Subject: robot for carrying shelf racks

Hello,

We supply picking systems to warehouse builders. We need a shelf-lifting robot: a low driverless vehicle that drives under a rack, lifts it and brings it to a picker, who no longer has to walk the aisles. We expect to take 1,500 a year. It should be mid-priced: reliable daily running matters more than the lowest price.

A full rack weighs 1,000 kg, is about 1 m square and has its centre of mass up to 1.2 m above the floor. Goods are not packed evenly, so tell us how far off centre the load may sit. The rack's flat underside is 300 mm above the floor, with 920 mm clear between the legs. It may be held anywhere on a ring from 600 to 770 mm in diameter. Its feet must clear the floor by 30 mm within 5 s.

The floor is dry, dusty concrete with steps of up to 3 mm, divided into 1.2 m cells. There is a code at each cell's centre and one under each rack. The robot must turn on the spot inside one cell while the rack keeps its heading, a quarter turn in 3 s. It should run at 2 m/s empty and 1.5 m/s loaded.

Our customers' mezzanines set a target of 195 kg for the robot itself. People work in the same area, so ISO 3691-4 applies. If a robot dies under a rack, one person must be able to free it without unloading the rack.

It charges at our dock, within two hours from empty. The dock has two sprung contacts, one above the other, 28 mm apart and centred 130 mm above the floor. They carry 30 A and press with up to 100 N in all.

Our builder is a sheet-metal and machining shop. It will pay for injection moulds only for parts of up to about 300 mm.

Regards

## Design

**What the rack asks for**

- Lifted weight: 1,000 kg plus about 65 kg of lift table and turntable, 10.4 kN.
- Speeding up: 0.6 m/s² loaded. With the robot at 220 kg, that is 1,220 × 0.6 = 730 N.
- Tipping: at 0.6 m/s² a mass 1.2 m up acts 1,200 × 0.6 / 9.81 = 73 mm further back.
- Turning: a 1 m square rack has 1,000 × (1² + 1²) / 12 = 167 kg m².

**Decisions**

1. **Fit everything into 275 mm.** This leaves 25 mm under the rack. A 60 mm stroke closes that gap and raises the feet 35 mm. From the slewing ring's seat upward the stack is 210 + 37 (ring) + 10 (hub ring) + 12 (table plate) + 6 (pads) = 275. The base plate's underside is at 25, and the lift plate's at 192.

2. **Lift with cranks.**
   - A scissor with 300 mm arms that rise 50 mm when closed needs 10.4 / 0.169 = 62 kN of thrust.
   - Four screws must be driven together around the central cameras, and need stopping before their ends.
   - Four cranks of 30 mm throw give 60 mm in half a turn. Their dead centres end the stroke and hold the rack with almost no torque.
   - Two coupling rods tie the two cross shafts. Their pins stand 60 degrees apart, so one rod always pulls.
   - At a quarter turn the 88 mm links lean 20 degrees and push the table sideways with 3.8 kN. Four 25 mm guide posts take that, bending to 3,200 / 2 × 66 / 1,534 = 69 MPa at worst, if only two bear.

3. **Give the drive wheels a share of the rack.**
   - Wheels fixed to a stiff frame lose their load over a 3 mm step.
   - Springs alone fail too. Swinging the loaded castors round takes about 70 N m at the harder-worked wheel (an estimate, to be tested). At a friction of 0.6 that needs 70 / 0.1 / 0.6 = 1,170 N on each wheel. Two such springs push with 2,340 N, but the empty robot weighs only 2,160 N.
   - So each drive wheel shares a bogie with a rear castor, pivoted 240 mm behind the axle. A spring and the robot's own weight put about 770 N on the wheel when empty. A centred rack adds 9,810 × 330/570 / 2 × 145/385 = 1,070 N, which makes 1,840 N and 110 N m of grip.
   - The wheel can rise 8.7 mm and drop 6 mm against its castor, whichever way that trails.

4. **Lay the wheel motors fore and aft.** The lift linkage reaches 203 mm from the middle and the bogie arm starts at 298. A 140 mm motor in line with the wheel does not fit between them. A bevel-planetary reducer turns the drive through a right angle.

5. **Keep the rack's heading with a hollow turntable.** A four-point slewing ring of 260 mm bore carries the tilting load in one bearing and leaves the centre open. The 12 mm aluminium table plate overhangs its hub ring by 145 mm to the middle of the pads. Under a centred rack, even as a plain cantilever, it sees 6 × 9,810 × 145 / (2π × 198 × 12²) = 48 MPa. Twelve nitrile pads cover a ring of 612 to 760 mm. One of 604 to 768 mm would leave the rack's ring by 4 mm when the table stands 5 mm off centre.

6. **Read both codes from the frame.** Two cameras stand back to back on a bridge. One looks down through the base plate, the other up through the ring. Nothing electric turns, so no slip ring is needed.

7. **Carry the load on two ribs and a cross beam.** The ribs are 10 mm S355 and hold the lift shafts' bearings. The cross beam takes their load out to the bogie pivots. If the robot tips back onto its stop pads, each pivot carries 8.1 kN, and the beam bends to about 125 MPa beside the rib.

8. **Stop for people, and recover when dead.**
   - A laser scanner, two pressure-sensitive bumpers and two stop buttons feed a safety controller. It orders a quick stop, then cuts the power to drives and brakes.
   - All four motors have spring-applied brakes.
   - A hand-held pack plugs in at the rear, where the rack leaves room. Its 48 V lets the robot lower the rack. Its 24 V releases the wheel brakes with the electronics dead.
   - Loaded castors that must swing round are too much for a push. The rescue kit therefore also holds an M12 eye bolt, 80 mm long, and a 250 kg lever hoist. One hand works the hoist while the other holds the pack's brake button; the pack's lead is 5 m long, to reach either end.
   - The eye bolt screws in just above the bumper, at the middle of either end, into a steel block welded to base plate and rim. At the hoist's 2,450 N the base plate bends to 2,450 × 32.5 / (100 × 5² / 6) = 191 MPa beside the block, if 100 mm of its width share the load.

**Torque needed and available**

| Axis | Needed | Motor gives | Reducer |
|---|---|---|---|
| Each wheel | 12 N m rolling, 48 speeding up, 70 swinging castors | 2.39 × 15 × 0.92 = 33 rated, 99 peak | 110 N m |
| Lift cranks | 10.4 kN × 31.7 mm (the throw, with the links leaning) = 330, about 350 with friction | 2.39 × 233 × 0.9 = 500 rated | sees 350 × 21/49 = 150 of 250 N m |
| Turntable | 167 × 1.57 / 0.8 s = 330 | 1.27 × 200 × 0.89 = 226 rated, 400 peak | sees about 68 of 130 N m |

**Bought parts**

- Servo motors, reducers, slewing ring, 6206 and needle bearings, plain bushes.
- Twin-wheel castors rated 500 kg each at 6 km/h, and 100 kg at 8 km/h. They must have crowned treads and 30 mm of trail, or they resist swinging too much.
- A 51.8 V, 39 Ah battery, two dual servo drives, scanner, cameras and safety controller.

**Cables that move**

Only the turn motor's two leads and the home switch's cable ride with the lift. The wheel motors' leads move with the bogies. Each has a loop, held on both sides. The shell's controls hang on plugged leads long enough to lift the shell clear first.

**Making it at 1,500 a year**

- Frame: laser-cut and folded steel with slots that locate the ribs, MAG-welded. Guide-bush seats are bored after welding, because heat moves them. The towing blocks are then tapped through the rims.
- Lift plate: 20 mm steel; the ring's seat is milled after the lugs are welded on.
- Cranks, links and rods: laser-cut plate, faced and bored.
- Gears: hobbed and case-hardened. Pins: turned, hardened and ground.
- Wheels: sand-cast iron hubs with moulded polyurethane treads.
- Shell: one vacuum-formed ABS piece, 1,014 mm across, far beyond the mould limit. Its walls need 1.5 degrees of draft and round edges.
- Skirts: ABS sheet, bent hot. The lenses, bezels and camera well are injection-moulded; the largest is 244 mm.

**Order of assembly**

1. Weld, bore and coat the frame; press in the guide bushes; bolt on the front castors.
2. Fit braking resistors, lift gearmotor, shafts, bearings and cameras.
3. Add cranks, links and rods.
4. Build each bogie aside, pin it, and screw down its spring.
5. Fit side frames, drives, scanner, charging port, decks and battery.
6. Lower in the lift table and pin its links; add ring, hub ring and gear guards.
7. Fit skirts, bumpers and shell.
8. Screw on the turntable and camera well; calibrate.

For service, a drive wheel comes off sideways through an arch in the side frame once the shell is off.

**Check against the brief**

- 1,000 kg lifted: met by the torques above; frame to be load-tested.
- Under a 300 mm rack, 920 mm between legs: met, 275 high and 830 wide.
- Feet 30 mm clear within 5 s: time met, about 4 s. The stroke leaves 35 mm; whether bending and an off-centre rack's lean take less than 5 of them has to be worked out.
- Ring of 600 to 770 mm: met when centred within 5 mm. One run-up at a step (below) uses that up. The pads then reach 380 + 5 = 385 mm from the rack's middle, just where the ring ends, and come in to 306 - 5 = 301 mm, where it begins at 300. Any error in centring then puts them off the ring, so the pads must become narrower by that error, which is to be tested.
- Turn inside 1.2 m: met, the bumpers sweep 1,050 mm.
- Quarter turn in 3 s: the turntable needs 1.8 s. The body must first swing its castors, so the whole move is to be tested.
- 1.5 m/s loaded: met, with 12 of 33 N m rated, and 4.4 kN / 2, or 224 kg, on each front castor at 5.4 km/h. 2 m/s empty: met by the ratings, if confirmed; to be tested. The motors give 3,000 / 15 = 200 rpm, which is 2.09 m/s on a 200 mm wheel. But 2 m/s is 7.2 km/h, and castors rated only for 500 kg at 6 km/h would miss it. These are ordered with a second rating, 100 kg at 8 km/h, which their supplier has to confirm. The empty robot puts 2,160 - 2 × 770 = 620 N, or 63 kg, on all four together.
- 3 mm steps: to be tested. They lie within the bogies' travel, but to start with both loaded front castors against one takes about 4.4 kN × 0.43 = 1.9 kN, close to the motors' peak of 2 kN. A rack 90 mm ahead of centre makes it (4.4 + 9.81 × 90/570) × 0.43 = 2.6 kN, too much: the controller then sets the rack down, backs the robot off 5 mm and lifts the rack again, for a short run-up. Once across, it sets the rack down once more and centres the robot by the rack's code, so that run-ups don't add up. Clearance is 25 mm, and about 19 under the earthing strap's screw.
- Load 1.2 m up: met when centred; 73 mm of shift against a tipping line 240 mm back. A stop at the limit of grip, 2,200 / 1,220 = 1.8 m/s², shifts it 220 mm forward, against front castors 330 mm ahead.
- Load off centre: at 1,000 kg keep it within about 90 mm, or 40 for a turn straight after backing. Beyond that a wheel may slip while the castors swing. The first 100 mm or so after a change of direction are driven at a creep. A centred rack needs a friction of 70 / 0.1 / 1,840 = 0.38, which dust may deny. To be tested.
- 195 kg: missed. The pieces add up to about 220 kg, mostly steel in frame and lift. About 25 kg must come out; which plates can be thinner has to be worked out, and may cost stiffness.
- ISO 3691-4: to be assessed. The scanner looks ahead only, so the robot backs at a creep. A rack's legs stand outside the rear bumper, where nothing senses a person: the safety controller therefore blocks backing unless the lift's lower end switch shows the table down. Nothing senses a person beside robot or rack in a turn either; how to guard them there must be settled before release.
- One person frees it: about 240 N pushes it loaded (2 × 12 N m / 0.1 m), about 45 N empty; to be tested. Missed by pushing if loaded castors must first swing round: that takes 70 / 0.1 = 700 N or more. The kit's hoist pulls 2,450 N, enough even for 2 × 700 + 240 = 1,640 N. What the hoist can be hooked to on site must still be checked; without a hold for it, this stays missed.
- Charge within two hours: 39 Ah / 30 A = 1.3 h plus the final taper; to be tested.
- Dock contacts: heights met, at 116.5 and 144.5 mm above the floor. They lie 45 mm inside the bumper's line, so the fit with the dock is to be tested. The push of 100 N is met: it bends the 5 mm bracket to 100 × 100 / (88 × 5² / 6) = 27 MPa of 235. Heating at 30 A is to be tested.
- Codes on floor and rack: a camera faces each from the robot's centre; reading them through dust is to be tested.
- Injection-moulded parts up to 300 mm: met, the largest is 244 mm.
- Mid price: not costed.
- Reliable daily running: not shown. The fatigue life of welds, shafts and table has to be worked out, and the open gears' wear in dust tested.

One more point stays open. The shell has no service hatch, so changing the battery or a fuse means taking off turntable and shell. Either the shell gets a hatch, or the buyer agrees to the longer stops; the buyer must decide.

The model below has neither the thinner plates for 195 kg nor the narrower pads yet. Both hold up its release, as does the guarding of people beside it in a turn.

design.py (build123d, millimetres) builds the pieces and their assembly, and ends with product, the parts list, where each made piece names the folder of its shop programs. Its other words: bodies: what moves as one, the first standing still; joins: how the copies of a body hold; joints: a tree, each at 0 in the pose drawn; stops: copies that meet at the end of a range; loops: pins that close a linkage; couples: gears, screws, belts and cables; rolls: how it runs on the floor; springs: their two ends; order: each copy with the way it comes from, and how far; show: about six seconds of the product at work; along: threaded on before the wire is fixed; carries: the load of its use; yearly: how many are made in a year; spec: the ratings, loads, sizes and flows of such a product; drives: what moves each axis; tools: tool points with their payload; unit: two parts of one bought reducer or screw; harnesses: wires and cables with their ends, holds and runs, cut to length. Part 1 of 5:

FILE: design.py
"""Shelf-lifting warehouse robot: two drive wheels on sprung bogies, a crank lift of 60 mm and a turntable for 1,000 kg. +x is ahead, +y left."""

import contextlib
import functools
import math
from collections import defaultdict

from build123d import *


# ---- Shell
FLOOR = 25  # the underside of the base plate and the covers
WAIST = 173  # where shell and skirts meet
SHELL_R, SHELL_Y = 507, 411  # at the waist
SHELL_WALL, SHELL_DRAFT = 3, 1.5
CROWN_R, CROWN_Z = 396, 269.5
SHOULDER_R, KNUCKLE_Z, KNUCKLE_R, ARCH_R = 300, 211, 30, 10
RECESS_Z, RECESS_TAPER, RECESS_FOOT = 244, 9, 8  # under the turntable
RECESS_EDGE = 12  # the formed sheet needs a round edge here
SKIRT_X, SKIRT_CORNER = 229, 14
STRIP_X, STRIP_Z = 294, 52  # the shell's foot runs on over the skirt, level with the bumper
DISH_DEPTH, DISH_FLOOR, DISH_CORNER, DISH_EDGE, DISH_FOOT = 7, 48, 7, 9, 4
STOP_AT = [(457, 24), (457, 204)]  # radius, bearing
START_AT, SWITCH_AT = (448, 35), (448, 214)
SWITCH_PLATE_T = 4
SWITCH_BUSH_L, SWITCH_DEPTH, SWITCH_POLES, STOP_DEPTH, START_DEPTH = 11, 42, 22, 36, 30
PANEL_HOLE = 22.5  # IEC 60947-5-1 size D22
SHELL_SCREW, SHELL_POST = (80, 364), (348, 132)  # on the side frames, and on posts beside the buttons
HATCH_GAP, HATCH_CORNER = 5, 8  # round the gear guard, too narrow for a finger

# ---- Skirts, lights, bezels and bumpers
SKIRT_R, SKIRT_Y, SKIRT_T, SKIRT_BEND, SEAM = 506, 410, 4, 14, 0.5
SKIRT_IN = SKIRT_R - SKIRT_T
SKIRT_SCREW_ANGLE, SKIRT_SCREW_Z = 17, 60
TAB, TAB_X, TAB_Z, TAB_SCREW_X, TAB_PITCH = (92, 100), 234, 112, 202, 70  # they hold the skirts' wings to the side frames
CLEAT_ANGLE, CLEAT_W, CLEAT_T, CLEAT_SCREW_R = 35, 30, 2, 478  # they hold the skirts' top edges to the decks
LIGHT_ANGLE, LIGHT_SPAN, LIGHT_H, LIGHT_CORNER = 33, 22.5, 15, 10
LIGHT_Z = WAIST - SEAM - LIGHT_H / 2
LENS_L, LENS_PROUD = 194, 1.5
TRIM_WALL, TRIM_FLANGE, BOND = 2, 8, 0.1  # lenses and bezels are bonded behind the skirt
TRIM_FILLET = TRIM_WALL / 2  # in the bezels' inside corners; one wall more outside
LAMP_X, LAMP_SCREW, LAMP_HOLE, LAMP_BOARD = 490, 46, 2.5, (156, 18)
SLOT, SLOT_BACK, SLOT_WINDOW = (150, 52), 483, (110, 38)
MASK, MASK_T, MASK_SLIT, MASK_SCREWS = (134, 45), 2, (108, 26), (122, 14)
PORT, PORT_BACK, PORT_WINDOW = (104, 84), 465, (30, 58)
PORT_Z = WAIST - SEAM - PORT[1] / 2
RESCUE_AT, RESCUE_FLANGE, RESCUE_THREAD, RESCUE_L = (-28, 22), (19, 4), 16, 21  # the rescue socket in the port, IEC 61076-2-111 M12 T-coded
BUMPER_R, BUMPER_Z, BUMPER_H, BUMPER_ANGLE, RAIL_T = 525, 40, 24, 51, 8
RAIL_R = SKIRT_IN + RAIL_T
RAIL_LIP, CAP_R = (5, 2), 520  # the rail's two lips and its end caps frame the rubber
RAIL_SCREW_ANGLES, EDGE_LEAD_ANGLE, EDGE_LEAD_HOLE = (-48, -30, 0, 30, 48), -9, 7

# ---- Turntable
TABLE_R, TABLE_Z, TABLE_T, TABLE_TURN = 388, 257, 12, 32
TABLE_TOP = TABLE_Z + TABLE_T
PADS, PAD_IN, PAD_OUT, PAD_T, PAD_GAP = 12, 306, 380, 6, 9  # on the rack's ring even 5 off centre
TABLE_SCREWS, TABLE_SCREW_R, TABLE_SCREW_HEAD, TABLE_SCREW_SINK = 8, 153, 11, 6.5
WELL_R, WELL_FLANGE_R, WELL_SINK, WELL_WALL, WELL_SCREW_R = 102, 122, 4, 3, 114
WELL_SEAT_R, WELL_HOLE_R = WELL_FLANGE_R + 0.75, WELL_R + WELL_WALL + 1
WELL_FILLET = WELL_WALL / 2  # in the well's inside corners; one wall more outside
WELL_DEPTH, WELL_FLOOR_R, WELL_BOWL_R, WELL_EYE_R, WINDOW_R = 48, 52, 110, 42, 48
HUB_IN, HUB_OUT, HUB_T, HUB_SPIGOT = 107, 198, 10, 3
DOWEL_D, DOWEL_L, DOWEL_OUT, DOWEL_ANGLE = 6, 16, 5, 22.5
DOWEL_SEAT, DOWEL_PIT = DOWEL_D - 0.02, (DOWEL_D + 0.1, DOWEL_OUT + 1)
RING_Z, RING_H, RACE_H, RING_BORE_R, BALL_R = 210, 37, 32, 130, 165
RING_BOLTS, INNER_BOLT_R, OUTER_BOLT_R = 12, 145, 182
RING_MODULE, RING_TEETH, TURN_TEETH, TURN_RATIO = 3, 135, 27, 40
TURN_X = RING_MODULE * (RING_TEETH + TURN_TEETH) / 2
HYPOID_D, HYPOID_OFFSET, HYPOID_DROP, HYPOID_FACE = 106, 40, 44, 68
HOME_R, HOME_ANGLE = 116, 215

# ---- Frame
BASE_T, BASE_Y = 5, 404
BASE_TOP = FLOOR + BASE_T
RIB_Y, RIB_T, RIB_END, RIB_TAIL, RIB_LOW, RIB_HIGH = 108, 10, 476, 80, 120, 188
RIB_OUT = RIB_Y + RIB_T
BEAM_X, BEAM_SHOULDER, SLOT_PLAY = -226, 82, 0.2  # the cross beam's front face; it takes the ribs' load out to the bogies
TUBE, TUBE_WALL = 35, 3  # a square tube behind each end of the beam takes the twist of the pivot lugs
BEAM_BACK, BEAM_SILL = BEAM_X - RIB_T, BASE_TOP + TUBE + SLOT_PLAY
WEB_X, WEB_T, WEB_TOP = 298, 8, 104  # the cross web braces the ribs between the lift reducer and the front castors
RIM_T, RIM_TOP, RIM_ANGLE = 5, 70, 51
TOW_THREAD, TOW_BLOCK = 12, 30  # for the rescue kit's eye bolt, level with the skirts' screws
CASTER_X, CASTER_Y, CASTER_H, CASTER_ROOM = 360, 200, 105, 77
CASTER_PLATE, CASTER_PLATE_T, CASTER_BOLTS = (100, 114), 6, (72, 94)
CASTER_WHEEL_R, CASTER_WHEEL_W, CASTER_CROWN_R, CASTER_TRAIL = 37.5, 28, 50, 30  # for floors with steps of 3 at most; crown and trail let a loaded castor swing round easily
BRIDGE_T, BRIDGE_W, BRIDGE_FOOT, BRIDGE_Y, BRIDGE_BEND = 10, 96, 64, 290, 12
BRACE_X, BRACE = 345, 25  # a square bar between the ribs takes the bending from one castor bridge across to the other
SIDE_Y, SIDE_T, SIDE_X, SIDE_TOP, SIDE_ARCH = 399, 3, 215, 230, 104
SIDE_SCREW_X, SIDE_SCREW_Y, WELD_NUT_HOLE = (120, 195), 386, 7
STATIC_AT, STATIC_W, STATIC_T, STATIC_TRAIL = (-110, 0), 25, 2, 70  # the strap that trails on the floor

# ---- Wheel drives
# Each rocker is a bogie with the drive wheel at one end and a rear castor at the other. Its pivot, the frame's rear tipping line, lies over the beam's tube.
# A spring on its nose presses the drive wheel down with 770 N when the robot is empty; the wheel's share of a full rack makes that 1,840 N, which lets it swing the loaded castors round.
TRACK, WHEEL_R, WHEEL_W, TREAD, WHEEL_WEB = 700, 100, 55, 8, 10
WHEEL_BOLT_R, WHEEL_PILOT, WHEEL_RATIO = 31.5, 40, 15  # pilot and bolt circle of ISO 9409-1 size 63, with six M8
ROCKER_Y, ROCKER_T, NOSE_D, NOSE_BOLT_R = 298, 20, 100, 58
WHEEL_SEAT = TRACK / 2 + WHEEL_W / 2 - WHEEL_WEB - ROCKER_Y
BEVEL_IN, BEVEL_FACE = 52, 75  # the motor's axis inboard of the rocker, its flange behind the axle
PIVOT_X, PIVOT_Z, ROCKER_TAIL, ROCKER_BELLY = -240, 96, -379, 72
REAR_CASTER_X, REAR_CASTER_Y, SHELF_T, SHELF_SEAM = -355, 215, 15, 95
SLEEVE_D, SLEEVE_SPIGOT, SLEEVE_L, PIVOT_BUSH_D, BUSH_FLANGE = 40, 34, 58, 23, 1.5
LUG_T, END_PLAY, LUG_PLAY = 10, 0.2, 0.5  # play beside a machined face, and beside a welded lug
LUG_HEEL = 20  # a pivot lug's foot, behind the tube
PIVOT_SPAN = SLEEVE_L + 2 * (BUSH_FLANGE + LUG_PLAY + LUG_T)
PIVOT_INNER = ROCKER_Y - BUSH_FLANGE - LUG_PLAY - LUG_T
BEAM_END = PIVOT_INNER + PIVOT_SPAN + 6
KEEPER_GROOVE, KEEPER_L = (16, 4), 12  # a dog-point screw in this groove keeps the pivot pin
SPRING_X, SPRING_NOSE, SPRING_HOLE = 120, (60, 85), 14  # underside and top of the rocker's nose, and its hole for the spring's bolt
BOSS_D, BOSS_TOP, STOP_PAD_T = 30, 48, 5
BOLT_D, BOLT_L, BOLT_THREAD, BOLT_TIP = 10, 100, 8, 13  # shoulder screw ISO 7379
SPRING_D, SPRING_WIRE, SPRING_COILS, SPRING_FREE = 32, 4, 7, 80  # 17 N/mm, 390 N as fitted
CUP_D, CUP_T, CUP_SPIGOT, CUP_H, CUP_LAND = 35, 3, 23, 26.5, 4  # the spring's two seats; a short land centres each on the bolt and lets it tilt
SPRING_Z = SPRING_NOSE[1] + CUP_T
SPRING_L = BOSS_TOP + BOLT_L - CUP_T - SPRING_Z
ROCKER_DROOP = round(math.degrees((SPRING_NOSE[0] - BOSS_TOP - STOP_PAD_T) / (SPRING_X + BOSS_D / 2 - PIVOT_X)), 2)  # the nose meets its rubber pad
ROCKER_BUMP = round(math.degrees((SPRING_L - 2 * (CUP_H - CUP_T)) / (SPRING_X + CUP_SPIGOT / 2 - PIVOT_X)), 2)  # the spring's seats meet

# ---- Lift
STROKE, SHAFT_X, SHAFT_Z, LINK_L = 60, 150, 110, 88
THROW = STROKE / 2
ROD_THROW, ROD_PHASE = 50, 30  # left pins below, right pins above the level: one rod pulls while the other is at dead centre
SHAFT_D, GEAR_SEAT_D, JOURNAL_D, BEARING_D, BEARING_W, BEARING_Y = 40, 36, 30, 62, 16, 112  # bearing 6206
HOUSING_PILOT, HOUSING_D, HOUSING_T, HOUSING_BOLT_R = 72, 104, 6, 44
SHIM_T = 0.5  # in halves under each housing's flange; picked from 0.3 to 1 to leave the shaft 0.2 of end play
CRANK_Y, CRANK_T, LINK_Y, LINK_T, ROD_Y, ROD_T = 134, 25, 163, 20, 187.5, 12  # all three are faced to these thicknesses
PIN_D, COLLAR_D, NEEDLE_D, EYE_R = 20, 24, 26, 20  # needle bearings HK 2020 and HK 2012
NEEDLE_SEAT, NEEDLE_PIN = NEEDLE_D - 0.02, PIN_D - 0.005  # N6 and h5
CLEVIS_SPAN = LINK_T + 2 * (LUG_PLAY + LUG_T)
CLIP, CLIP_END = (1.2, 1.3, 19), 2.1  # DIN 471 size 20: thickness, groove's width and diameter
CAP_D, CAP_T, CAP_SEAT, CAP_THREAD = 34, 2, (16, 3.5), 18  # a cap on each shaft end keeps the crank: 1 clear of the crank pin's collar, 1.8 of the link
KEYS = {5: (5, 3, 2.3), 6: (6, 3.5, 2.8), 8: (7, 4, 3.3), 10: (8, 5, 3.3)}  # DIN 6885, by width: height, depth in the shaft and in the hub
LIFT_MODULE, GEAR_TEETH, PINION_TEETH, LIFT_RATIO, PINION_ANGLE, BACKLASH = 3, 49, 21, 100, 12, 0.12
GEAR_Y, GEAR_W, GEAR_L, GEAR_HUB_D, GEAR_HOLE_R, GEAR_KEY_L = -100, 30, 68, 58, 49, 63
LIFT_CENTRES = LIFT_MODULE * (GEAR_TEETH + PINION_TEETH) / 2
PINION_X = SHAFT_X + LIFT_CENTRES * math.cos(math.radians(PINION_ANGLE))
PINION_Z = SHAFT_Z + LIFT_CENTRES * math.sin(math.radians(PINION_ANGLE))
LIFT_OUTPUT, TURN_OUTPUT = (32, 16, 34), (25, 22, 30)  # the reducer's shaft, its shoulder, the pinion's width
OUTPUT_PILOT, OUTPUT_BOLT_R, OUTPUT_THREAD, END_WASHER_T, PLANETARY_D, PLANETARY_L = 60, 42.5, 19, 3, 100, 120
PLATE_T, PLATE_X, PLATE_Y, PLATE_NOSE = 20, 185, 208, 54  # it reaches PLATE_Y to the rear too
PLATE_R, PLATE_ARM, FIXTURE_HOLES = 178, 85, (300, 250)
SEAT_DEPTH, SEAT_W, SEAT_LIP = 2, 40, 6  # the slewing ring's seat is milled after welding; the lip that stays centres the ring
PLATE_Z, NOSE_X = RING_Z + SEAT_DEPTH - PLATE_T, TURN_X + PLATE_NOSE
GUARD_T, GUARD_Z, GUARD_H, GUARD_NOSE, GUARD_SCREW_AT, GUARD_THREAD = 1.5, 187, 64, 40, (150, 120, 15), 8  # screws: rear, side, nose
LUG_Z = SHAFT_Z - THROW + LINK_L
POST_X, POST_Y, POST_D, POST_L, POST_BUSH_D = 45, 146, 25, 123, 28
BLOCK, BUFFER_T = (130, 48, 30), 10
BLOCK_Z = PLATE_Z - BUFFER_T - BLOCK[2]
SENSE_R = 64  # the end switches look at the cranks' tips

# ---- Servo motors of frame 80 and 60: square, length, pilot, bolt circle, bolt, shaft, shaft length
MOTOR_750 = (80, 140, 70, 90, 6, 19, 35)
MOTOR_400 = (60, 122, 50, 70, 5, 14, 30)

# ---- Electrics
SHEET_T, BRACKET_T, DECK_T, PCB_T = 3, 5, 6, 1.6
BATTERY, BATTERY_X, TRAY_T, TRAY_LIP = (176, 206, 198), -332, 2, 30
MAT, MAT_T, MAT_GAP = (30, 150), 4, 3  # foam pads: the strap squeezes its own, those on the ribs leave 1 of play
BATTERY_Z = BASE_TOP + TRAY_T
TRAY_SCREWS = (130, 150)
STRAP_X, STRAP_W, STRAP_SCREWS = -272, 50, (28, 264)
STRAP_TOP = BATTERY_Z + BATTERY[2] + MAT_GAP + TRAY_T
DRIVE, DRIVE_X, DRIVE_Y, DRIVE_SCREWS, SPREADER_T = (116, 64, 72), 122, 243, (132, 44), 6
DRIVE_SOCKET_X, DRIVE_SOCKET_Y, SOCKET_H = 42, 15, 11
RESISTOR, RESISTOR_X, RESISTOR_Y, RESISTOR_SCREWS = (90, 46, 42), 192, 336, (70, 57)
BRIDGE_POSTS, BRIDGE_POST_L = [(325, 136), (395, 136), (325, 260), (395, 260)], 20
DECK_POSTS, DECK_POST_D, DECK_POST_THREAD = [(-306, 140), (-430, 150), (-290, 387)], 14, 12
DECK_Z = CASTER_H + BRIDGE_T + BRIDGE_POST_L
DECK_TOP = DECK_Z + DECK_T
SHELL_POST_L = RECESS_Z - SHELL_WALL - DECK_TOP
DECK_R, REAR_DECK_X, REAR_DECK_Y, FRONT_DECK_X, FRONT_DECK_Y = 493, -226, (122, 396), (316, 425), 285
CONTROL_AT, CONTROL_BOARD, CONTROL_SCREWS, BOARD_LIFT, COVER_LIFT = (371, 0), (94, 200), (82, 112), 8, 20
CONTROL_PLUGS = {"J1": (-21, 84), "J2": (33, 84), "J3": (-6, -91), "J4": (28, -91), "J5": (-25, -73), "J6": (34, -73), "J8": (9, -73), "J9": (7.5, 84), "J10": (-34, -91)}
POWER_AT, POWER_BOARD, POWER_SCREWS = (-274, -236), (90, 124), (80, 114)
CONTACTORS, CONTACTOR_D, CONTACTOR_H, CONTACTOR_POLES = [(-320, -338), (-268, -338)], 40, 48, 20
FUSE_AT, FUSE_POLES, FUSE_H = (-362, -155), 30, 16
SAFETY_AT, SOUNDER_AT, CONVERTER_AT, RADIO_AT = (385, -198), (400, 208), (-268, 215), (-362, 215)
SOUNDER_D, M8_L, M12_L = 42, 8, 10
UNIT_SCREWS = {"contactor": 54, "fuse": 64, "safety": 88, "sounder": 56, "converter": 100, "radio": 84}  # pitch of each unit's two ears
EAR_T = 3
CAMERA_Z, CAMERA, CAMERA_H, CAMERA_BOLTS, RING_LIGHT_SCREWS = 150, 40, 30, 54, 30
CAMERA_BRIDGE_Y, CAMERA_BRIDGE_W, CAMERA_FEET = 78, 60, (36, 186)
RING_LIGHT_R, RING_LIGHT_EYE, RING_LIGHT_PLUG = 42, 13, (25, 25)
SCANNER_X, SCANNER_Z, SCANNER_SCREWS, SCANNER_FOOT_X = 454, 92, 36, 392
CHARGE_X, CHARGE_FOOT_X, CHARGE_BLOCK, CONTACT_PITCH, CHARGE_SCREW_PITCH = -461, -434, (88, 70, 10), 28, 50
FOOT_PITCH = 36
MOUNT_H, MOUNT_FLOOR, LEAD_PITCH = 8, 3.5, 24  # screw-on tie mounts; a motor's two leads
SIGNAL_TIES, SIGNAL_Z, SIDE_TIE_X, SIDE_TIE_Z, FLANGE_TIE, REDUCER_TIE_X = (185, 60, -60, -185), 218, 160, 182, (40, 366), -55
HANGER_X, HANGER_TIE_Y, HANGER_SCREWS, STAY_T, STAY_REACH, STAY_TIE_Z = 233, 215, (74, 94), 2, 14, 118  # they hold the leads that ride with the lift
FLAT_TIES = {  # by piece: x, y, bearing of the bundle, its diameter
    "Base plate": {"floor1": (240, -35, 180, 12), "floor2": (165, -15, 180, 12), "floor3": (0, 62, 180, 6), "floor4": (-100, 60, -90, 4), "nose": (415, -66, 0, 3)},
    "Control deck": {"left_deck": (335, 205, 90, 12), "right_deck": (335, -225, -90, 11), "panel": (372, 160, 90, 7)},
    "Radio deck": {"left_rear": (-318, 322, -90, 10), "left_edge": (-233, 150, 90, 8), "left_power": (-233, 305, 90, 8), "rear_edge": (-432, 195, -115, 4)},
    "Power deck": {"right_rear": (-358, -275, 115, 5), "rescue1": (-385, -131, 0, 4), "rescue2": (-280, -156, -15, 4)},
}
WEB_TIE, EARTH_AT, BEAM_TIE_Y = (-42, 90), (-4, 90), 50
PLUGS = {"Powerpole 2x2": (15.8, 15.8), "XT30": (10.2, 5.2), "XT60": (15.5, 8.2), "XT90": (21, 10), "SB50": (35.5, 16), **{f"Micro-Fit 2x{n}": (3 * n + 0.9, 6.9) for n in range(1, 11)}}
DRIVE_SOCKETS = {"motor A": ("Powerpole 2x2", -1, 1), "supply": ("XT60", 0, 1), "motor B": ("Powerpole 2x2", 1, 1),
                 "encoder A": ("Micro-Fit 2x4", -1, -1), "bus": ("Micro-Fit 2x6", 0, -1), "encoder B": ("Micro-Fit 2x4", 1, -1)}
SAFETY_SOCKETS = {"safety": ("Micro-Fit 2x10", 12, 12), "relay": ("Micro-Fit 2x7", -16, -12)}  # plug, x, y
BATTERY_SOCKETS = {"power": ("SB50", -1, 12, 169), "charge": ("XT90", 1, -60, 125), "bus": ("Micro-Fit 2x2", 1, 10, 151), "switch": ("Micro-Fit 2x1", -1, -66, 151)}  # plug, side, x, z
UNITS = {"safety": (64, 72, 45), "converter": (60, 88, 28), "radio": (44, 72, 28)}
CONVERTER_SOCKET_PITCH, BATTERY_SOCKET_H, CAMERA_BOSS, HOOD = 56, 16, 3, (40, 14, 30)
SWITCH_L, SWITCH_GAP = 65, 1.5  # inductive switches M12 x 1
EDGE_BREAK = 0.5  # on the cut edges of the base plate and the table plate
RUNNING, TIGHT = 0.03, 0.04  # taken off, or added to, a shaft
BEARING_SEAT = BEARING_D - 0.015  # M7

CLEAR = {3: 3.4, 4: 4.5, 5: 5.5, 6: 6.6, 8: 9, 10: 11, 12: 12.5, 16: 16.5}  # ISO 273 to M10; the rest for the barrels of switches and socket
PITCH = {3: 0.5, 4: 0.7, 5: 0.8, 6: 1, 8: 1.25, 10: 1.5, 12: 1.75}
UP = (Align.CENTER, Align.CENTER, Align.MIN)
SIDES = (1, -1)  # left, right


# ======== Patterns and features


def polar(r, angle, centre=(0, 0)):
    return (centre[0] + r * math.cos(math.radians(angle)), centre[1] + r * math.sin(math.radians(angle)))


def circle_of(r, count, start=0, centre=(0, 0)):
    return [polar(r, start + 360 * k / count, centre) for k in range(count)]


def corners(width, height, centre=(0, 0)):
    """The corners of a rectangle; the two ends of a line if one size is nil."""
    return list(dict.fromkeys((centre[0] + i * width / 2, centre[1] + j * height / 2) for i in SIDES for j in SIDES))


def pegs(points, d, z0, z1, plane=Plane.XY, mode=Mode.ADD):
    """Round bosses from z0 to z1 above a plane of the open part."""
    with Locations(plane), Locations(*[(x, y, z0) for x, y in points]):
        Cylinder(d / 2, z1 - z0, align=UP, mode=mode)


def holes(points, d, z0, z1, plane=Plane.XY):
    pegs(points, d, z0, z1, plane, Mode.SUBTRACT)


def boss(d, z0, z1, plane=Plane.XY):
    pegs([(0, 0)], d, z0, z1, plane)


def bore(d, z0, z1, plane=Plane.XY):
    holes([(0, 0)], d, z0, z1, plane)


def slab(width, height, z0, z1, r=0, at=((0, 0),), plane=Plane.XY, mode=Mode.ADD):
    """Rectangular pads, or pockets, with corners of radius r."""
    with BuildSketch(plane.offset(z0)) as outline:
        with Locations(*at):
            RectangleRounded(width, height, r) if r else Rectangle(width, height)
    extrude(outline.sketch, z1 - z0, mode=mode)


def pocket(width, height, z0, z1, r=0, at=((0, 0),), plane=Plane.XY):
    slab(width, height, z0, z1, r, at, plane, Mode.SUBTRACT)


def sink_d(thread):
    """The countersink for an ISO 10642 head."""
    return 2.24 * thread


def countersunk(points, thread, z0, z1, plane=Plane.XY):
    with Locations(plane), Locations(*[(x, y, z1) for x, y in points]):
        CounterSinkHole(CLEAR[thread] / 2, sink_d(thread) / 2, z1 - z0, 90)


def turned(profile, mode=Mode.ADD):
    """A revolve about z of corners given as (diameter, z)."""
    with BuildSketch(Plane.XZ) as section:
        Polygon(*[(d / 2, z) for d, z in profile], align=None)
    revolve(section.sketch, Axis.Z, mode=mode)


def sleeve_profile(outer, inner, length, lead=0.5):
    return [(inner, lead), (inner + 2 * lead, 0), (outer - 2 * lead, 0), (outer, lead), (outer, length - lead), (outer - 2 * lead, length), (inner + 2 * lead, length), (inner, length - lead)]


def lever(*eyes):
    """The outline round eyes (x, y, r), which are listed anticlockwise."""
    points = []
    for (x0, y0, r0), (x1, y1, r1) in zip(eyes, eyes[1:] + eyes[:1]):
        normal = math.degrees(math.atan2(y1 - y0, x1 - x0) - math.acos((r0 - r1) / math.hypot(x1 - x0, y1 - y0)))
        points += [polar(r0, normal, (x0, y0)), polar(r1, normal, (x1, y1))]
    with BuildSketch() as outline:
        Polygon(*points, align=None)
        for x, y, r in dict.fromkeys(eyes):
            if r:
                with Locations((x, y)):
                    Circle(r)
    return outline.sketch


def folded(points, thickness, radius, plane):
    """The section of a folded sheet, from the corners of its middle line and its inside radius."""
    with BuildSketch(plane) as section:
        with BuildLine():
            FilletPolyline(*points, radius=radius + thickness / 2)
        trace(line_width=thickness)
    return section.sketch


def radial(angle, z=0):
    """The plane whose normal points out from the robot's axis at that bearing; its y is up."""
    return Plane((0, 0, z), x_dir=(*polar(1, angle + 90), 0), z_dir=(*polar(1, angle), 0))


def hoop(r0, r1, z0, z1, start, end, corner=0, mode=Mode.ADD):
    """A rectangle swept round the robot's axis between two bearings."""
    with BuildSketch(Plane.XZ.rotated((0, 0, start))) as section:
        with Locations(((r0 + r1) / 2, (z0 + z1) / 2)):
            RectangleRounded(r1 - r0, z1 - z0, corner) if corner else Rectangle(r1 - r0, z1 - z0)
    revolve(section.sketch, Axis.Z, end - start, mode=mode)


def gear_outline(module, teeth):
    """Involute teeth of 20 degrees, one of them on +x."""
    pitch, pressure = module * teeth / 2, math.radians(20)
    base, tip, root = pitch * math.cos(pressure), pitch + module, pitch - 1.25 * module

    def half(r):
        roll = math.acos(min(base / r, 1))
        return math.degrees((math.pi * module / 2 - BACKLASH) / (2 * pitch) + math.tan(pressure) - pressure - math.tan(roll) + roll)

    start = max(base, root)
    radii = [start + (tip - start) * f for f in (0, 0.1, 0.3, 0.6, 1)]
    edges = []
    for k in range(teeth):
        mid, step = 360 * k / teeth, 360 / teeth
        for hand in SIDES:
            flank = [Vector(polar(r, mid + hand * half(r))) for r in radii]
            edges.append(Edge.make_spline(flank) if teeth < 100 else Edge.make_three_point_arc(flank[0], flank[3], flank[4]))
            if base > root:
                edges.append(Edge.make_line(polar(root, mid + hand * half(root)), flank[0]))
        edges.append(Edge.make_three_point_arc(*[polar(tip, mid + a) for a in (-half(tip), 0, half(tip))]))
        edges.append(Edge.make_three_point_arc(*[polar(root, mid + a) for a in (half(root), step / 2, step - half(root))]))
    return Face(Wire(edges))


def key_width(d):
    """Of the DIN 6885 key for that shaft."""
    return 5 if d <= 17 else 6 if d <= 22 else 8 if d <= 30 else 10


def keyway_top(d):
    """How far a hub's keyway reaches from the axis."""
    return d / 2 + KEYS[key_width(d)][2]


def key_floor(d):
    """How far the floor of a shaft's key seat lies from the axis."""
    return d / 2 - KEYS[key_width(d)][1]


def keyway(d, z0, z1, sides=(1,)):
    """A hub's keyway toward +x, or one on each side."""
    top = keyway_top(d)
    pocket(top, key_width(d), z0, z1, at=[(side * top / 2, 0) for side in sides])


def led_in_bore(d, length, lead=0.5):
    """The profile of a bore with a chamfer at each mouth."""
    return [(d + 2 * lead, 0), (d, lead), (d, length - lead), (d + 2 * lead, length)]


# ======== Covers


def lean(z):
    """How far the shell's drafted wall stands out at that height."""
    return (WAIST - z) * math.tan(math.radians(SHELL_DRAFT))


def shoulder_centre():
    a, b = Vector(CROWN_R, CROWN_Z), Vector(SHELL_R + lean(KNUCKLE_Z), KNUCKLE_Z)
    along = (b - a).normalized()
    return (a + b) / 2 + Vector(along.Y, -along.X) * math.sqrt(SHOULDER_R**2 - (b - a).length ** 2 / 4)


def on_shoulder(r, angle):
    """The plane that touches the shoulder at that radius and bearing."""
    centre = shoulder_centre()
    out = (r - centre.X) / SHOULDER_R
    up = math.sqrt(1 - out * out)
    return Plane((*polar(r, angle), centre.Y + SHOULDER_R * up), x_dir=(*polar(1, angle + 90), 0), z_dir=(*polar(out, angle), up))


@functools.cache
def shell_body(inset, bottom):
    """The robot's outer form, or the form that lies inset under it."""
    with BuildSketch() as whole:
        with BuildLine():
            wall = Polyline((CROWN_R, CROWN_Z), (CROWN_R - RECESS_TAPER, RECESS_Z), (-20, RECESS_Z), (-20, -40), (SHELL_R + lean(-40), -40), (SHELL_R + lean(KNUCKLE_Z), KNUCKLE_Z))
            RadiusArc(wall @ 1, wall @ 0, -SHOULDER_R)
        make_face()
        fillet(whole.vertices().filter_by_position(Axis.Y, KNUCKLE_Z - 1, KNUCKLE_Z + 1), KNUCKLE_R)
        for corner, r in (((CROWN_R, CROWN_Z), RECESS_EDGE), ((CROWN_R - RECESS_TAPER, RECESS_Z), RECESS_FOOT)):
            fillet(whole.vertices().sort_by_distance(corner)[0], r)
        if inset:
            offset(amount=-inset, kind=Kind.INTERSECTION)
        with Locations((0, bottom)):
            Rectangle(2 * SHELL_R, 2 * CROWN_Z, align=Align.MIN, mode=Mode.INTERSECT)
    with BuildPart() as body:
        revolve(Plane.XZ * whole.sketch, Axis.Z)
        low, high = SHELL_Y - inset + lean(-40), SHELL_Y - inset + lean(300)
        with BuildSketch(Plane.YZ):
            Polygon((-low, -40), (low, -40), (high, 300), (-high, 300), align=None)
        extrude(amount=2 * SHELL_R, both=True, mode=Mode.INTERSECT)
        flats = [f for f in body.faces().filter_by(GeomType.PLANE) if abs(f.normal_at().Y) > 0.9]
        fillet([e for f in flats for e in f.edges() if e.center().Z > bottom + 1], ARCH_R - inset)
        floor = DISH_FLOOR + 2 * inset * math.tan(math.radians(22.5))  # the dishes' walls rise at 45 degrees
        rise = DISH_DEPTH + inset + 2
        for at in (*STOP_AT, SWITCH_AT):
            seat = on_shoulder(*at).offset(-DISH_DEPTH - inset)
            with BuildSketch(seat.offset(rise)):
                RectangleRounded(floor + 2 * rise, floor + 2 * rise, DISH_CORNER + (floor - DISH_FLOOR) / 2 + rise) if at == SWITCH_AT else Circle(floor / 2 + rise)
            extrude(amount=-rise, taper=45, mode=Mode.SUBTRACT)
            edges = lambda low, high: [e for e in body.edges() if (e @ 0.5 - seat.origin).length < DISH_FLOOR and low < seat.to_local_coords(e @ 0.5).Z < high]
            fillet([e for e in body.edges(Select.LAST) if e in edges(0.1, rise) and min(seat.to_local_coords(e @ t).Z for t in (0, 1)) > 0.1], DISH_EDGE - inset)
            fillet(edges(-0.01, 0.01), DISH_FOOT + inset)
    return body.part


def guard_corners(out):
    """The left gear guard from tail to nose, so far outside the lift plate's edge"""
    knee = math.atan2(NOSE_X - PLATE_X, PLATE_Y - GUARD_NOSE)
    return [(-PLATE_Y - out, PLATE_Y + out), (PLATE_X + out * math.tan(math.pi / 4 - knee / 2), PLATE_Y + out), (NOSE_X + out, GUARD_NOSE + out * math.tan(knee / 2))]


def hatch_outline():
    """The opening through which the lift rises"""
    left = guard_corners(GUARD_T + HATCH_GAP)
    with BuildSketch() as outline:
        Polygon(*[(x, -y) for x, y in left], *reversed(left), align=None)
        fillet(outline.vertices(), HATCH_CORNER)
    return outline.sketch


def shell_posts():
    return corners(2 * SHELL_POST[0], 2 * SHELL_POST[1])


def shell_screws():
    return corners(2 * SHELL_SCREW[0], 2 * SHELL_SCREW[1]) + shell_posts()


def panel_seats():
    """Where the two stop buttons, the main switch and the start button bear on the shell."""
    return [on_shoulder(*at).offset(-DISH_DEPTH) for at in (*STOP_AT, SWITCH_AT)] + [on_shoulder(*START_AT)]


def make_shell():
    with BuildPart() as shell:
        add(shell_body(0, FLOOR))
        add(shell_body(SHELL_WALL, 0), mode=Mode.SUBTRACT)
        with BuildSketch(Plane.XZ) as ends:
            Polygon((STRIP_X, 0), (2 * SHELL_R, 0), (2 * SHELL_R, WAIST), (SKIRT_X, WAIST), (SKIRT_X, STRIP_Z), (STRIP_X, STRIP_Z), align=None)
            fillet(ends.vertices().group_by(Axis.X)[0].sort_by(Axis.Y)[-1], SKIRT_CORNER)
            fillet(ends.vertices().group_by(Axis.X)[0].sort_by(Axis.Y)[0], 4.5)
            mirror(about=Plane.YZ)
        extrude(amount=SHELL_R, both=True, mode=Mode.SUBTRACT)
        extrude(hatch_outline(), CROWN_Z, mode=Mode.SUBTRACT)
        holes(shell_screws(), CLEAR[6], WAIST, CROWN_Z)
        for seat in panel_seats():
            bore(PANEL_HOLE, -2 * SHELL_WALL, 1, seat)
    return shell.part


def light_notch(angle):
    with BuildPart() as notch:
        hoop(SKIRT_IN - 2, SKIRT_R + 2, LIGHT_Z - LIGHT_H / 2, WAIST + 5, angle - LIGHT_SPAN / 2, angle + LIGHT_SPAN / 2)
        fillet(notch.edges().filter_by(GeomType.LINE).group_by(Axis.Z)[0], LIGHT_CORNER)
    return notch.part


def skirt_plan(out=0):
    with BuildSketch() as plan:
        Circle(SKIRT_R + out)
        Rectangle(3 * SKIRT_R, 2 * (SKIRT_Y + out), mode=Mode.INTERSECT)
        fillet([v for v in plan.vertices() if abs(v.Y) > 1], SKIRT_BEND + out)
    return plan.sketch


def skirt(opening):
    width, height = opening
    top = WAIST - SEAM
    with BuildPart() as part:
        with BuildSketch(Plane.XY.offset(FLOOR)):
            add(skirt_plan())
            offset(amount=-SKIRT_T, mode=Mode.SUBTRACT)
        extrude(amount=top - FLOOR)
        slab(2 * SKIRT_R, 2 * top, -SKIRT_R, SKIRT_R, SKIRT_CORNER - SEAM, [(SKIRT_X + SEAM + SKIRT_R, 0)], Plane.XZ, Mode.INTERSECT)
        for side in SIDES:
            add(light_notch(side * LIGHT_ANGLE), mode=Mode.SUBTRACT)
            bore(CLEAR[5], SKIRT_IN - 2, SKIRT_R + 2, radial(side * SKIRT_SCREW_ANGLE, SKIRT_SCREW_Z))
        half = math.degrees(math.asin(width / 2 / SKIRT_R))
        hoop(SKIRT_IN - 2, SKIRT_R + 2, top - height, WAIST, -half, half, mode=Mode.SUBTRACT)
        pocket(TOW_THREAD + 2, 34, SKIRT_IN - 2, SKIRT_R + 2, 6, [(0, SKIRT_SCREW_Z - 10)], Plane.YZ)  # the eye bolt's way in, open toward the bumper
        hoop(SKIRT_IN - 2, SKIRT_R + 2, 0, BUMPER_Z + BUMPER_H / 2 + SEAM, -BUMPER_ANGLE - 0.1, BUMPER_ANGLE + 0.1, mode=Mode.SUBTRACT)  # it ends above the bumper and comes off without it
    return part.part


def make_front_skirt():
    return skirt(SLOT)


def make_rear_skirt():
    return skirt(PORT)


TAB_T = SKIRT_Y - SKIRT_T - SIDE_Y - SIDE_T
CLEAT_FACE = math.sqrt(SKIRT_IN**2 - (CLEAT_W / 2) ** 2)


def make_skirt_tab():
    with BuildPart() as tab:
        slab(*TAB, 0, TAB_T, 6)
        countersunk(corners(0, TAB_PITCH, (TAB_SCREW_X - TAB_X, 0)), 4, 0, TAB_T)
    return tab.part


def make_skirt_cleat():
    leg = CLEAT_FACE - CLEAT_T / 2 - CLEAT_SCREW_R
    with BuildPart() as cleat:
        extrude(folded([(-9, CLEAT_T / 2), (leg, CLEAT_T / 2), (leg, -24)], CLEAT_T, CLEAT_T, Plane.XZ), CLEAT_W / 2, both=True)
        bore(CLEAR[5], 0, CLEAT_T)
    return cleat.part


def within(r):
    """Trims the open part to that radius from the robot's axis."""
    Cylinder(r, 2 * WAIST, rotation=(0, 0, 180), mode=Mode.INTERSECT)


def trim_flange(width, height):
    """The curved flange by which a lens or bezel is bonded behind the skirt."""
    with BuildPart() as flange:
        slab(width + 2 * TRIM_FLANGE, height + 2 * TRIM_FLANGE, PORT_BACK, SKIRT_R, 4, plane=Plane.YZ)
        within(SKIRT_IN - BOND)
        Cylinder(SKIRT_IN - BOND - TRIM_WALL, 2 * WAIST, rotation=(0, 0, 180), mode=Mode.SUBTRACT)
    return flange.part


def lens_bar(inset):
    with BuildPart() as bar:
        for x, draft in ((LAMP_X - 2, 0), (SKIRT_R + 4, 0.4)):
            with BuildSketch(Plane.YZ.offset(x)) as outline:
                Rectangle(LENS_L - 2 * (inset + draft), LIGHT_H - 0.2 - 2 * (inset + draft))
                fillet(outline.vertices().group_by(Axis.Y)[0], LIGHT_CORNER - inset - draft)
                fillet(outline.vertices().group_by(Axis.Y)[-1], 3 - inset - draft)
        loft()
        within(SKIRT_R + LENS_PROUD - inset)
    return bar.part


def make_lens():
    with BuildPart() as lens:
        add(lens_bar(0))
        Cylinder(SKIRT_IN - 1, 2 * WAIST, rotation=(0, 0, 180), mode=Mode.SUBTRACT)
        add(trim_flange(LENS_L, LIGHT_H))
        add(lens_bar(TRIM_WALL), mode=Mode.SUBTRACT)
        with Locations(Plane.YZ.offset(LAMP_X)), Locations(*corners(2 * LAMP_SCREW, 0)):  # bosses for the lamp board
            Cone(2.5, 2.7, 14.2, align=UP)
            Cone(1.35, 1.25, 6.8, align=UP, mode=Mode.SUBTRACT)
            Cone(0.92, 0.8, 12.2, align=UP, mode=Mode.SUBTRACT)
    return lens.part


def funnel(opening, back, wall):
    """The room in a bezel, or with wall its outside; it narrows toward the back."""
    with BuildPart() as room:
        for x in (back - wall, SKIRT_R):
            with BuildSketch(Plane.YZ.offset(x)):
                RectangleRounded(opening[0] - 3 + 2 * wall - 0.5 * (SKIRT_IN - x), opening[1] - 3 + 2 * wall - 0.08 * (SKIRT_IN - x), 2 + wall)
        loft()
    return room.part


def bezel(opening, back, window):
    with BuildPart() as part:
        add(funnel(opening, back, TRIM_WALL))
        within(SKIRT_IN - 1)
        add(trim_flange(*opening))
        add(funnel(opening, back, 0), mode=Mode.SUBTRACT)
        for x, r in ((back, TRIM_FILLET), (back - TRIM_WALL, TRIM_FILLET + TRIM_WALL)):  # round the floor, inside and outside
            fillet(part.faces().filter_by(Plane.YZ).sort_by_distance((x, 0, 0))[0].edges(), r)
        for face, r in ((0, TRIM_FILLET), (-1, TRIM_FILLET + TRIM_WALL)):  # behind the flange, and round the mouth
            flange = part.faces().filter_by(lambda f: len(f.inner_wires()) == 1).sort_by(Axis.X)
            fillet(flange[face].inner_wires()[0].edges(), r)
        pocket(*window, back - 2 * TRIM_WALL, back + 1, 4, plane=Plane.YZ)
    return part.part


MASK_BOSS_L, MASK_PILOT = 8, (0.8, 0.9)


def make_scanner_bezel():
    with BuildPart() as part:
        add(bezel(SLOT, SLOT_BACK, SLOT_WINDOW))
        with Locations(Plane.YZ.offset(SLOT_BACK - MASK_BOSS_L)), Locations(*corners(*MASK_SCREWS)):  # bosses for the mask's screws
            Cone(2.4, 2.6, MASK_BOSS_L - 1, align=UP)
            fillet(part.edges(Select.NEW), TRIM_WALL / 4)
            Cone(*MASK_PILOT, MASK_BOSS_L, align=UP, mode=Mode.SUBTRACT)
    return part.part


def make_scanner_mask():
    """The beam passes through its open slit: nothing stands before the scanner's own, monitored window."""
    with BuildPart() as mask:
        slab(*MASK, 0, MASK_T, 3)
        pocket(*MASK_SLIT, 0, MASK_T, 3)
        holes(corners(*MASK_SCREWS), 2.6, 0, MASK_T)
    return mask.part


def make_port_bezel():
    with BuildPart() as part:
        add(bezel(PORT, PORT_BACK, PORT_WINDOW))
        holes([(-RESCUE_AT[0], RESCUE_AT[1])], RESCUE_FLANGE[0] + 1, PORT_BACK - 2 * TRIM_WALL, PORT_BACK + 1, Plane.YZ)
    return part.part


def rail_section():
    """Corners of the channel, outward from its back and up from its middle."""
    tip, top, inside = RAIL_T + RAIL_LIP[0], BUMPER_H / 2, BUMPER_H / 2 - RAIL_LIP[1]
    half = [(RAIL_T, inside), (tip, inside), (tip, top), (0, top)]
    return [(r, -z) for r, z in reversed(half)] + half


def make_bumper_rail():
    with BuildPart() as rail:
        with BuildSketch(Plane.XZ.rotated((0, 0, -BUMPER_ANGLE))):
            Polygon(*[(SKIRT_IN + r, z) for r, z in rail_section()], align=None)
        revolve(axis=Axis.Z, revolution_arc=2 * BUMPER_ANGLE)
        for angle in RAIL_SCREW_ANGLES:
            countersunk([(0, 0)], 4, SKIRT_IN - 1, RAIL_R - BOND, radial(angle))
        bore(EDGE_LEAD_HOLE, SKIRT_IN - 1, BUMPER_R, radial(EDGE_LEAD_ANGLE))
    return rail.part


def make_bumper_cap():
    """It carries the shell's foot round the skirt's corner and closes the bumper's end. Upside down it serves on the other side."""
    flank = SHELL_Y + lean(STRIP_Z)
    with BuildPart() as cap:
        with BuildSketch() as outline:
            Circle(CAP_R)
            Polygon((0, 0), polar(2 * CAP_R, BUMPER_ANGLE + 0.1), (0, 2 * CAP_R), align=None, mode=Mode.INTERSECT)
            with Locations((STRIP_X + SEAM, 0)):
                Rectangle(CAP_R, flank, align=Align.MIN, mode=Mode.INTERSECT)
            add(skirt_plan(BOND), mode=Mode.SUBTRACT)
            fillet(outline.vertices().group_by(Axis.Y)[-1].sort_by(Axis.X)[-1], SKIRT_BEND)
        extrude(amount=STRIP_Z - FLOOR)
    return cap.part


def make_safety_edge():
    with BuildPart() as edge:
        with BuildSketch(Plane.XZ.rotated((0, 0, -BUMPER_ANGLE))) as section:
            with Locations((BUMPER_R, 0)):
                Rectangle(BUMPER_R - RAIL_R - BOND, BUMPER_H - 2 * (RAIL_LIP[1] + BOND), align=(Align.MAX, Align.CENTER))
            fillet(section.vertices().group_by(Axis.X)[-1], 8)
        revolve(axis=Axis.Z, revolution_arc=2 * BUMPER_ANGLE)
    return edge.part


# ======== Turntable


def dowels():
    return circle_of(TABLE_SCREW_R, 2, DOWEL_ANGLE)


def make_table_plate():
    with BuildPart() as plate:
        boss(2 * TABLE_R, 0, TABLE_T)
        chamfer(plate.edges().sort_by(Axis.Z)[-1], 1)
        bore(2 * WELL_HOLE_R, 0, TABLE_T)
        bore(2 * WELL_SEAT_R, TABLE_T - WELL_SINK, TABLE_T)
        holes(circle_of(TABLE_SCREW_R, TABLE_SCREWS), TABLE_SCREW_HEAD, TABLE_T - TABLE_SCREW_SINK, TABLE_T)
        under, *_, seat, top = plate.faces().filter_by(Plane.XY).sort_by(Axis.Z)
        chamfer([*under.edges(), *seat.inner_wires().edges(), *top.inner_wires().edges()], EDGE_BREAK)
        holes(circle_of(TABLE_SCREW_R, TABLE_SCREWS), CLEAR[6], 0, TABLE_T)
        holes(circle_of(WELL_SCREW_R, 4), 4, 0, TABLE_T)
        d, depth = DOWEL_PIT
        holes(dowels(), d, 0, depth)
        with Locations(*[(x, y, depth) for x, y in dowels()]):
            Cone(d / 2, 0, 0.3 * d, align=UP, mode=Mode.SUBTRACT)
    return plate.part


def make_pad():
    with BuildPart() as pad:
        with BuildSketch() as outline:
            Circle(PAD_OUT)
            Circle(PAD_IN, mode=Mode.SUBTRACT)
            apex = (PAD_GAP / 2 / math.sin(math.pi / PADS), 0)
            Polygon(apex, polar(2 * PAD_OUT, -180 / PADS, apex), polar(2 * PAD_OUT, 180 / PADS, apex), align=None, mode=Mode.INTERSECT)
            fillet([v for v in outline.vertices() if abs(v.Y) > 1], 5)
        extrude(amount=PAD_T)
    return pad.part


def well_section(wall):
    """The room in the camera well, or with wall its outside; z = 0 is the flange's top."""
    with BuildSketch() as section:
        with BuildLine():
            rim = Polyline((WELL_R, 0), (-20, 0), (-20, -WELL_DEPTH), (WELL_FLOOR_R, -WELL_DEPTH))
            RadiusArc(rim @ 1, rim @ 0, -WELL_BOWL_R)
        make_face()
        if wall:
            offset(amount=wall, kind=Kind.INTERSECTION)
        Rectangle(2 * WELL_R, 2 * WELL_DEPTH, align=(Align.MIN, Align.MAX), mode=Mode.INTERSECT)
    return section.sketch


def make_camera_well():
    with BuildPart() as well:
        with BuildSketch(Plane.XZ) as section:
            Rectangle(WELL_FLANGE_R, WELL_WALL, align=(Align.MIN, Align.MAX))
            add(well_section(WELL_WALL))
            add(well_section(0), mode=Mode.SUBTRACT)
            Rectangle(2 * WELL_EYE_R, 4 * WELL_DEPTH, mode=Mode.SUBTRACT)
            for inside, outside in (((WELL_R, -WELL_WALL), (WELL_R, 0)), ((WELL_FLOOR_R, -WELL_DEPTH), (WELL_FLOOR_R, -WELL_DEPTH - WELL_WALL))):  # at the flange, and at the floor
                fillet(section.vertices().sort_by_distance(inside)[0], WELL_FILLET)
                fillet(section.vertices().sort_by_distance(outside)[0], WELL_FILLET + WELL_WALL)
        revolve(axis=Axis.Z)
        holes(circle_of(WELL_SCREW_R, 4), CLEAR[4], -WELL_WALL, 0)
    return well.part


RACE_BORE = 2 * BALL_R + 0.2
HUB_PROFILE = [(RACE_BORE - 1.1, -HUB_SPIGOT), (RACE_BORE - 0.1, 0.5 - HUB_SPIGOT), (RACE_BORE - 0.1, 0), (2 * HUB_OUT, 0), (2 * HUB_OUT, HUB_T)]


def make_hub_ring():
    """Faced on both sides; its spigot centres it in the geared race"""
    with BuildPart() as ring:
        turned(solid_of(HUB_PROFILE))
        bore(2 * HUB_IN, -HUB_SPIGOT, HUB_T)
        countersunk(circle_of(OUTER_BOLT_R, RING_BOLTS), 10, 0, HUB_T)
        holes([*circle_of(TABLE_SCREW_R, TABLE_SCREWS), polar(HOME_R, HOME_ANGLE - TABLE_TURN)], 6, -HUB_SPIGOT, HUB_T)
        holes(dowels(), DOWEL_SEAT, -HUB_SPIGOT, HUB_T)
    return ring.part


def make_dowel():
    with BuildPart() as dowel:
        boss(DOWEL_D, 0, DOWEL_L)
        chamfer(dowel.edges().filter_by(GeomType.CIRCLE), 0.4)
    return dowel.part


# ======== Controls on the shell; z = 0 is the panel's face


def make_stop_button():
    with BuildPart() as button:
        turned([(0, -STOP_DEPTH), (20, -STOP_DEPTH), (20, -16), (22, -16), (22, 0), (30, 0), (30, 2), (24, 2), (24, 6), (41, 6), (43, 7), (43, 11), (39, 14), (29, 15.5), (27, 14.5), (23, 14.5), (21, 16), (0, 16.5)])
    return button.part


def make_start_button():
    with BuildPart() as button:
        turned([(0, -START_DEPTH), (20, -START_DEPTH), (20, -16), (22, -16), (22, 0), (26, 0), (26, 1), (23, 2.5), (18, 2.5), (18, 1.5), (15, 1.5), (15, 2.5), (0, 2.5)])
    return button.part


def make_switch_body():
    with BuildPart() as body:
        slab(44, 44, -SHELL_WALL - SWITCH_DEPTH, -SHELL_WALL, 5)
        bore(22, -SWITCH_BUSH_L - 2, 0)
    return body.part


def spindle_profile(play=0):
    return solid_of([(14 + play, -8 - play), (14 + play, play - 4), (8 + play, play - 4), (8 + play, SWITCH_PLATE_T + 1)])


def make_switch_plate():
    with BuildPart() as plate:
        slab(DISH_FLOOR - 4, DISH_FLOOR - 4, 0, SWITCH_PLATE_T, DISH_CORNER)
        boss(22, -SWITCH_BUSH_L, 0)
        turned(spindle_profile(0.1), Mode.SUBTRACT)
    return plate.part


def make_switch_knob():
    with BuildPart() as knob:
        turned(spindle_profile())
        boss(30, SWITCH_PLATE_T + 0.2, SWITCH_PLATE_T + 5)
        with BuildSketch(Plane.XY.offset(SWITCH_PLATE_T + 1)):
            SlotOverall(42, 12, rotation=90)
        extrude(amount=15, taper=5)
    return knob.part


# ======== Frame


def drive_screws():
    return [p for side in SIDES for p in corners(*DRIVE_SCREWS, (DRIVE_X, side * DRIVE_Y))]


def side_screws():
    return [p for x in SIDE_SCREW_X for p in corners(2 * x, 2 * SIDE_SCREW_Y)]


def resistor_screws(side):
    return corners(*RESISTOR_SCREWS, (RESISTOR_X, side * RESISTOR_Y))

def tie_holes(piece):
    return [(x, y) for x, y, _, _ in FLAT_TIES[piece].values()]


def caster_places():
    return corners(0, 2 * CASTER_Y, (CASTER_X, 0)) + corners(0, 2 * REAR_CASTER_Y, (REAR_CASTER_X, 0))


def base_blank():
    with BuildPart() as plate:
        with BuildSketch():
            Circle(SKIRT_IN - 0.5)
            Rectangle(3 * SKIRT_IN, 2 * BASE_Y, mode=Mode.INTERSECT)
        extrude(amount=BASE_T)
        holes(caster_places(), 2 * CASTER_ROOM, 0, BASE_T)
        pocket(2 * WHEEL_R - 20, 2 * (BASE_Y - ROCKER_Y + 18), 0, BASE_T, 10, corners(0, 2 * BASE_Y))  # open to the side, where the wheels come off
        pocket(100, 160, 0, BASE_T, 20, [(BATTERY_X, 0)])
        bore(2 * WELL_EYE_R, 0, BASE_T)
    return plate.part


def make_base_plate():
    with BuildPart() as plate:
        add(base_blank())
        chamfer(plate.faces().filter_by(Plane.XY).edges(), EDGE_BREAK)
        holes(side_screws(), 6, 0, BASE_T)
        feet = corners(0, FOOT_PITCH, (SCANNER_FOOT_X, 0)) + corners(0, FOOT_PITCH, (CHARGE_FOOT_X, 0))
        holes(drive_screws() + corners(*CAMERA_FEET) + corners(*TRAY_SCREWS, (BATTERY_X, 0)) + feet + [STATIC_AT], 5, 0, BASE_T)
        holes(resistor_screws(1) + resistor_screws(-1) + tie_holes("Base plate"), 4, 0, BASE_T)
    return plate.part


def rod_angle(side):
    """Where the rod pins stand, from ahead toward up, when the lift is down."""
    return 180 + side * ROD_PHASE


def end_switch_places():
    """In the left rib: facing the front crank's tip when the lift is down, the rear one's when it is up."""
    return [polar(SENSE_R, rod_angle(1), (SHAFT_X, SHAFT_Z)), polar(SENSE_R, rod_angle(1) + 180, (-SHAFT_X, SHAFT_Z))]


def rib(geared):
    shafts, pinion_at = corners(2 * SHAFT_X, 0, (0, SHAFT_Z)), (PINION_X, PINION_Z)
    over, step = HOUSING_D / 2 + 2, CASTER_X - BRIDGE_W / 2
    nose = [(RIB_END, BASE_TOP), (RIB_END, RIM_TOP), (CASTER_X + BRIDGE_W / 2 + 4, RIB_LOW)]
    seat = [(step, RIB_LOW), (step, PINION_Z + 48), (PINION_X - 30, PINION_Z + 48)] if geared else [(step, RIB_LOW), (step - 12, RIB_LOW - 7), (-BEAM_X, RIB_LOW - 7)]
    hump = [(SHAFT_X + over, SHAFT_Z + over), (SHAFT_X - over, SHAFT_Z + over), (BLOCK[0] / 2 + 6, RIB_HIGH)]
    tail = [(BEAM_X, RIB_LOW + 6), (BEAM_X, RIB_TAIL), (-RIB_END, RIB_TAIL), (-RIB_END, BASE_TOP)]
    with BuildPart() as part:
        with BuildSketch() as outline:
            Polygon(*nose, *seat, *hump, *[(-x, z) for x, z in reversed(hump)], *tail, align=None)
            fillet([v for v in outline.vertices() if v.Y >= RIM_TOP and v.X != BEAM_X], 12)
        extrude(amount=RIB_T)
        pocket(86, 40, 0, RIB_T, 14, [(CASTER_X + 20, 66)])
        pocket(130, 70, 0, RIB_T, 20, [(0, 95)])
        holes(shafts, HOUSING_PILOT, 0, RIB_T)
        holes([p for shaft in shafts for p in circle_of(HOUSING_BOLT_R, 4, 45, shaft)], 8, 0, RIB_T)
        if geared:
            holes([pinion_at], OUTPUT_PILOT, 0, RIB_T)
            countersunk([(x, -z) for x, z in output_bolts(pinion_at)], 8, -RIB_T, 0, Plane.XY.rotated((180, 0, 0)))
        else:
            holes(end_switch_places(), CLEAR[12], 0, RIB_T)
    return part.part


def make_left_rib():
    return rib(False)


def make_right_rib():
    return rib(True)


def make_cross_beam():
    """It straddles the ribs' tails, butts on the inner pivot lugs, and runs on under the lugs and rockers."""
    half = [(BEAM_END, BASE_TOP), (BEAM_END, BEAM_SILL), (PIVOT_INNER, BEAM_SILL), (PIVOT_INNER, BEAM_SHOULDER), (RIB_OUT + 50, RIB_LOW)]
    with BuildPart() as beam:
        with BuildSketch() as outline:
            Polygon(*half, *[(-y, z) for y, z in reversed(half)], align=None)
            fillet(outline.vertices().filter_by_position(Axis.Y, BEAM_SHOULDER, RIB_LOW), 5)
        extrude(amount=RIB_T)
        pocket(RIB_T + 2 * SLOT_PLAY, 2 * (RIB_TAIL + SLOT_PLAY), 0, RIB_T, at=corners(2 * RIB_Y + RIB_T, 0))
        for y, _ in corners(2 * BEAM_TIE_Y, 0):
            tapped_end(4, GUARD_THREAD, beam_tie_seat(y))
    return beam.part


def beam_tie_seat(y):
    return Plane((y, RIB_LOW, RIB_T / 2), z_dir=(0, 1, 0))


def make_beam_tube():
    with BuildPart() as tube:
        slab(TUBE, TUBE, 0, BEAM_END - RIB_OUT, 2 * TUBE_WALL)
        pocket(TUBE - 2 * TUBE_WALL, TUBE - 2 * TUBE_WALL, 0, BEAM_END - RIB_OUT, TUBE_WALL)
    return tube.part


def make_cross_web():
    top = PINION_Z + 38
    with BuildPart() as web:
        with BuildSketch() as outline:
            Polygon((-RIB_Y, BASE_TOP), (RIB_Y, BASE_TOP), (RIB_Y, WEB_TOP + 10), (60, WEB_TOP), (-56, WEB_TOP), (20 - RIB_Y, top), (-RIB_Y, top), align=None)
            fillet([v for v in outline.vertices() if abs(v.X) < RIB_Y], 12)
        extrude(amount=WEB_T)
        pocket(36, 70, 0, WEB_T, 14, [(WEB_TIE[0], BASE_TOP)])  # the centre loom's way
        holes([WEB_TIE, EARTH_AT], 4, 0, WEB_T)
    return web.part


def make_caster_bridge():
    leg, drop = BRIDGE_Y - CASTER_Y - BRIDGE_T / 2, CASTER_H - BASE_TOP
    with BuildPart() as bridge:
        extrude(folded([(RIB_OUT - CASTER_Y, BRIDGE_T / 2), (leg, BRIDGE_T / 2), (leg, -drop)], BRIDGE_T, BRIDGE_BEND, Plane.YZ), BRIDGE_W / 2, both=True)
        with BuildSketch(Plane.XZ):
            Polygon((BRIDGE_FOOT / 2, -drop), (BRIDGE_W / 2, -drop), (BRIDGE_W / 2, -BRIDGE_BEND - 4), align=None)
            mirror(about=Plane.YZ)
        extrude(amount=BRIDGE_Y, both=True, mode=Mode.SUBTRACT)
        holes(corners(*CASTER_BOLTS), 10, 0, BRIDGE_T)
        bore(48, 0, BRIDGE_T)
        holes([(x - CASTER_X, y - CASTER_Y) for x, y in BRIDGE_POSTS], 5, 0, BRIDGE_T)
    return bridge.part


def make_bridge_brace():
    with BuildPart() as brace:
        slab(BRACE, BRACE, 0, 2 * RIB_Y)
    return brace.part


def make_end_rim():
    with BuildPart() as rim:
        hoop(SKIRT_IN - RIM_T, SKIRT_IN, BASE_TOP, RIM_TOP, -RIM_ANGLE, RIM_ANGLE)
        taps = [(5, side * SKIRT_SCREW_ANGLE, SKIRT_SCREW_Z) for side in SIDES] + [(4, angle, BUMPER_Z) for angle in RAIL_SCREW_ANGLES]
        for d, angle, z in taps + [(EDGE_LEAD_HOLE, EDGE_LEAD_ANGLE, BUMPER_Z), (TOW_THREAD, 0, SKIRT_SCREW_Z)]:
            bore(d, SKIRT_IN - 2 * RIM_T, SKIRT_R, radial(angle, z))
    return rim.part
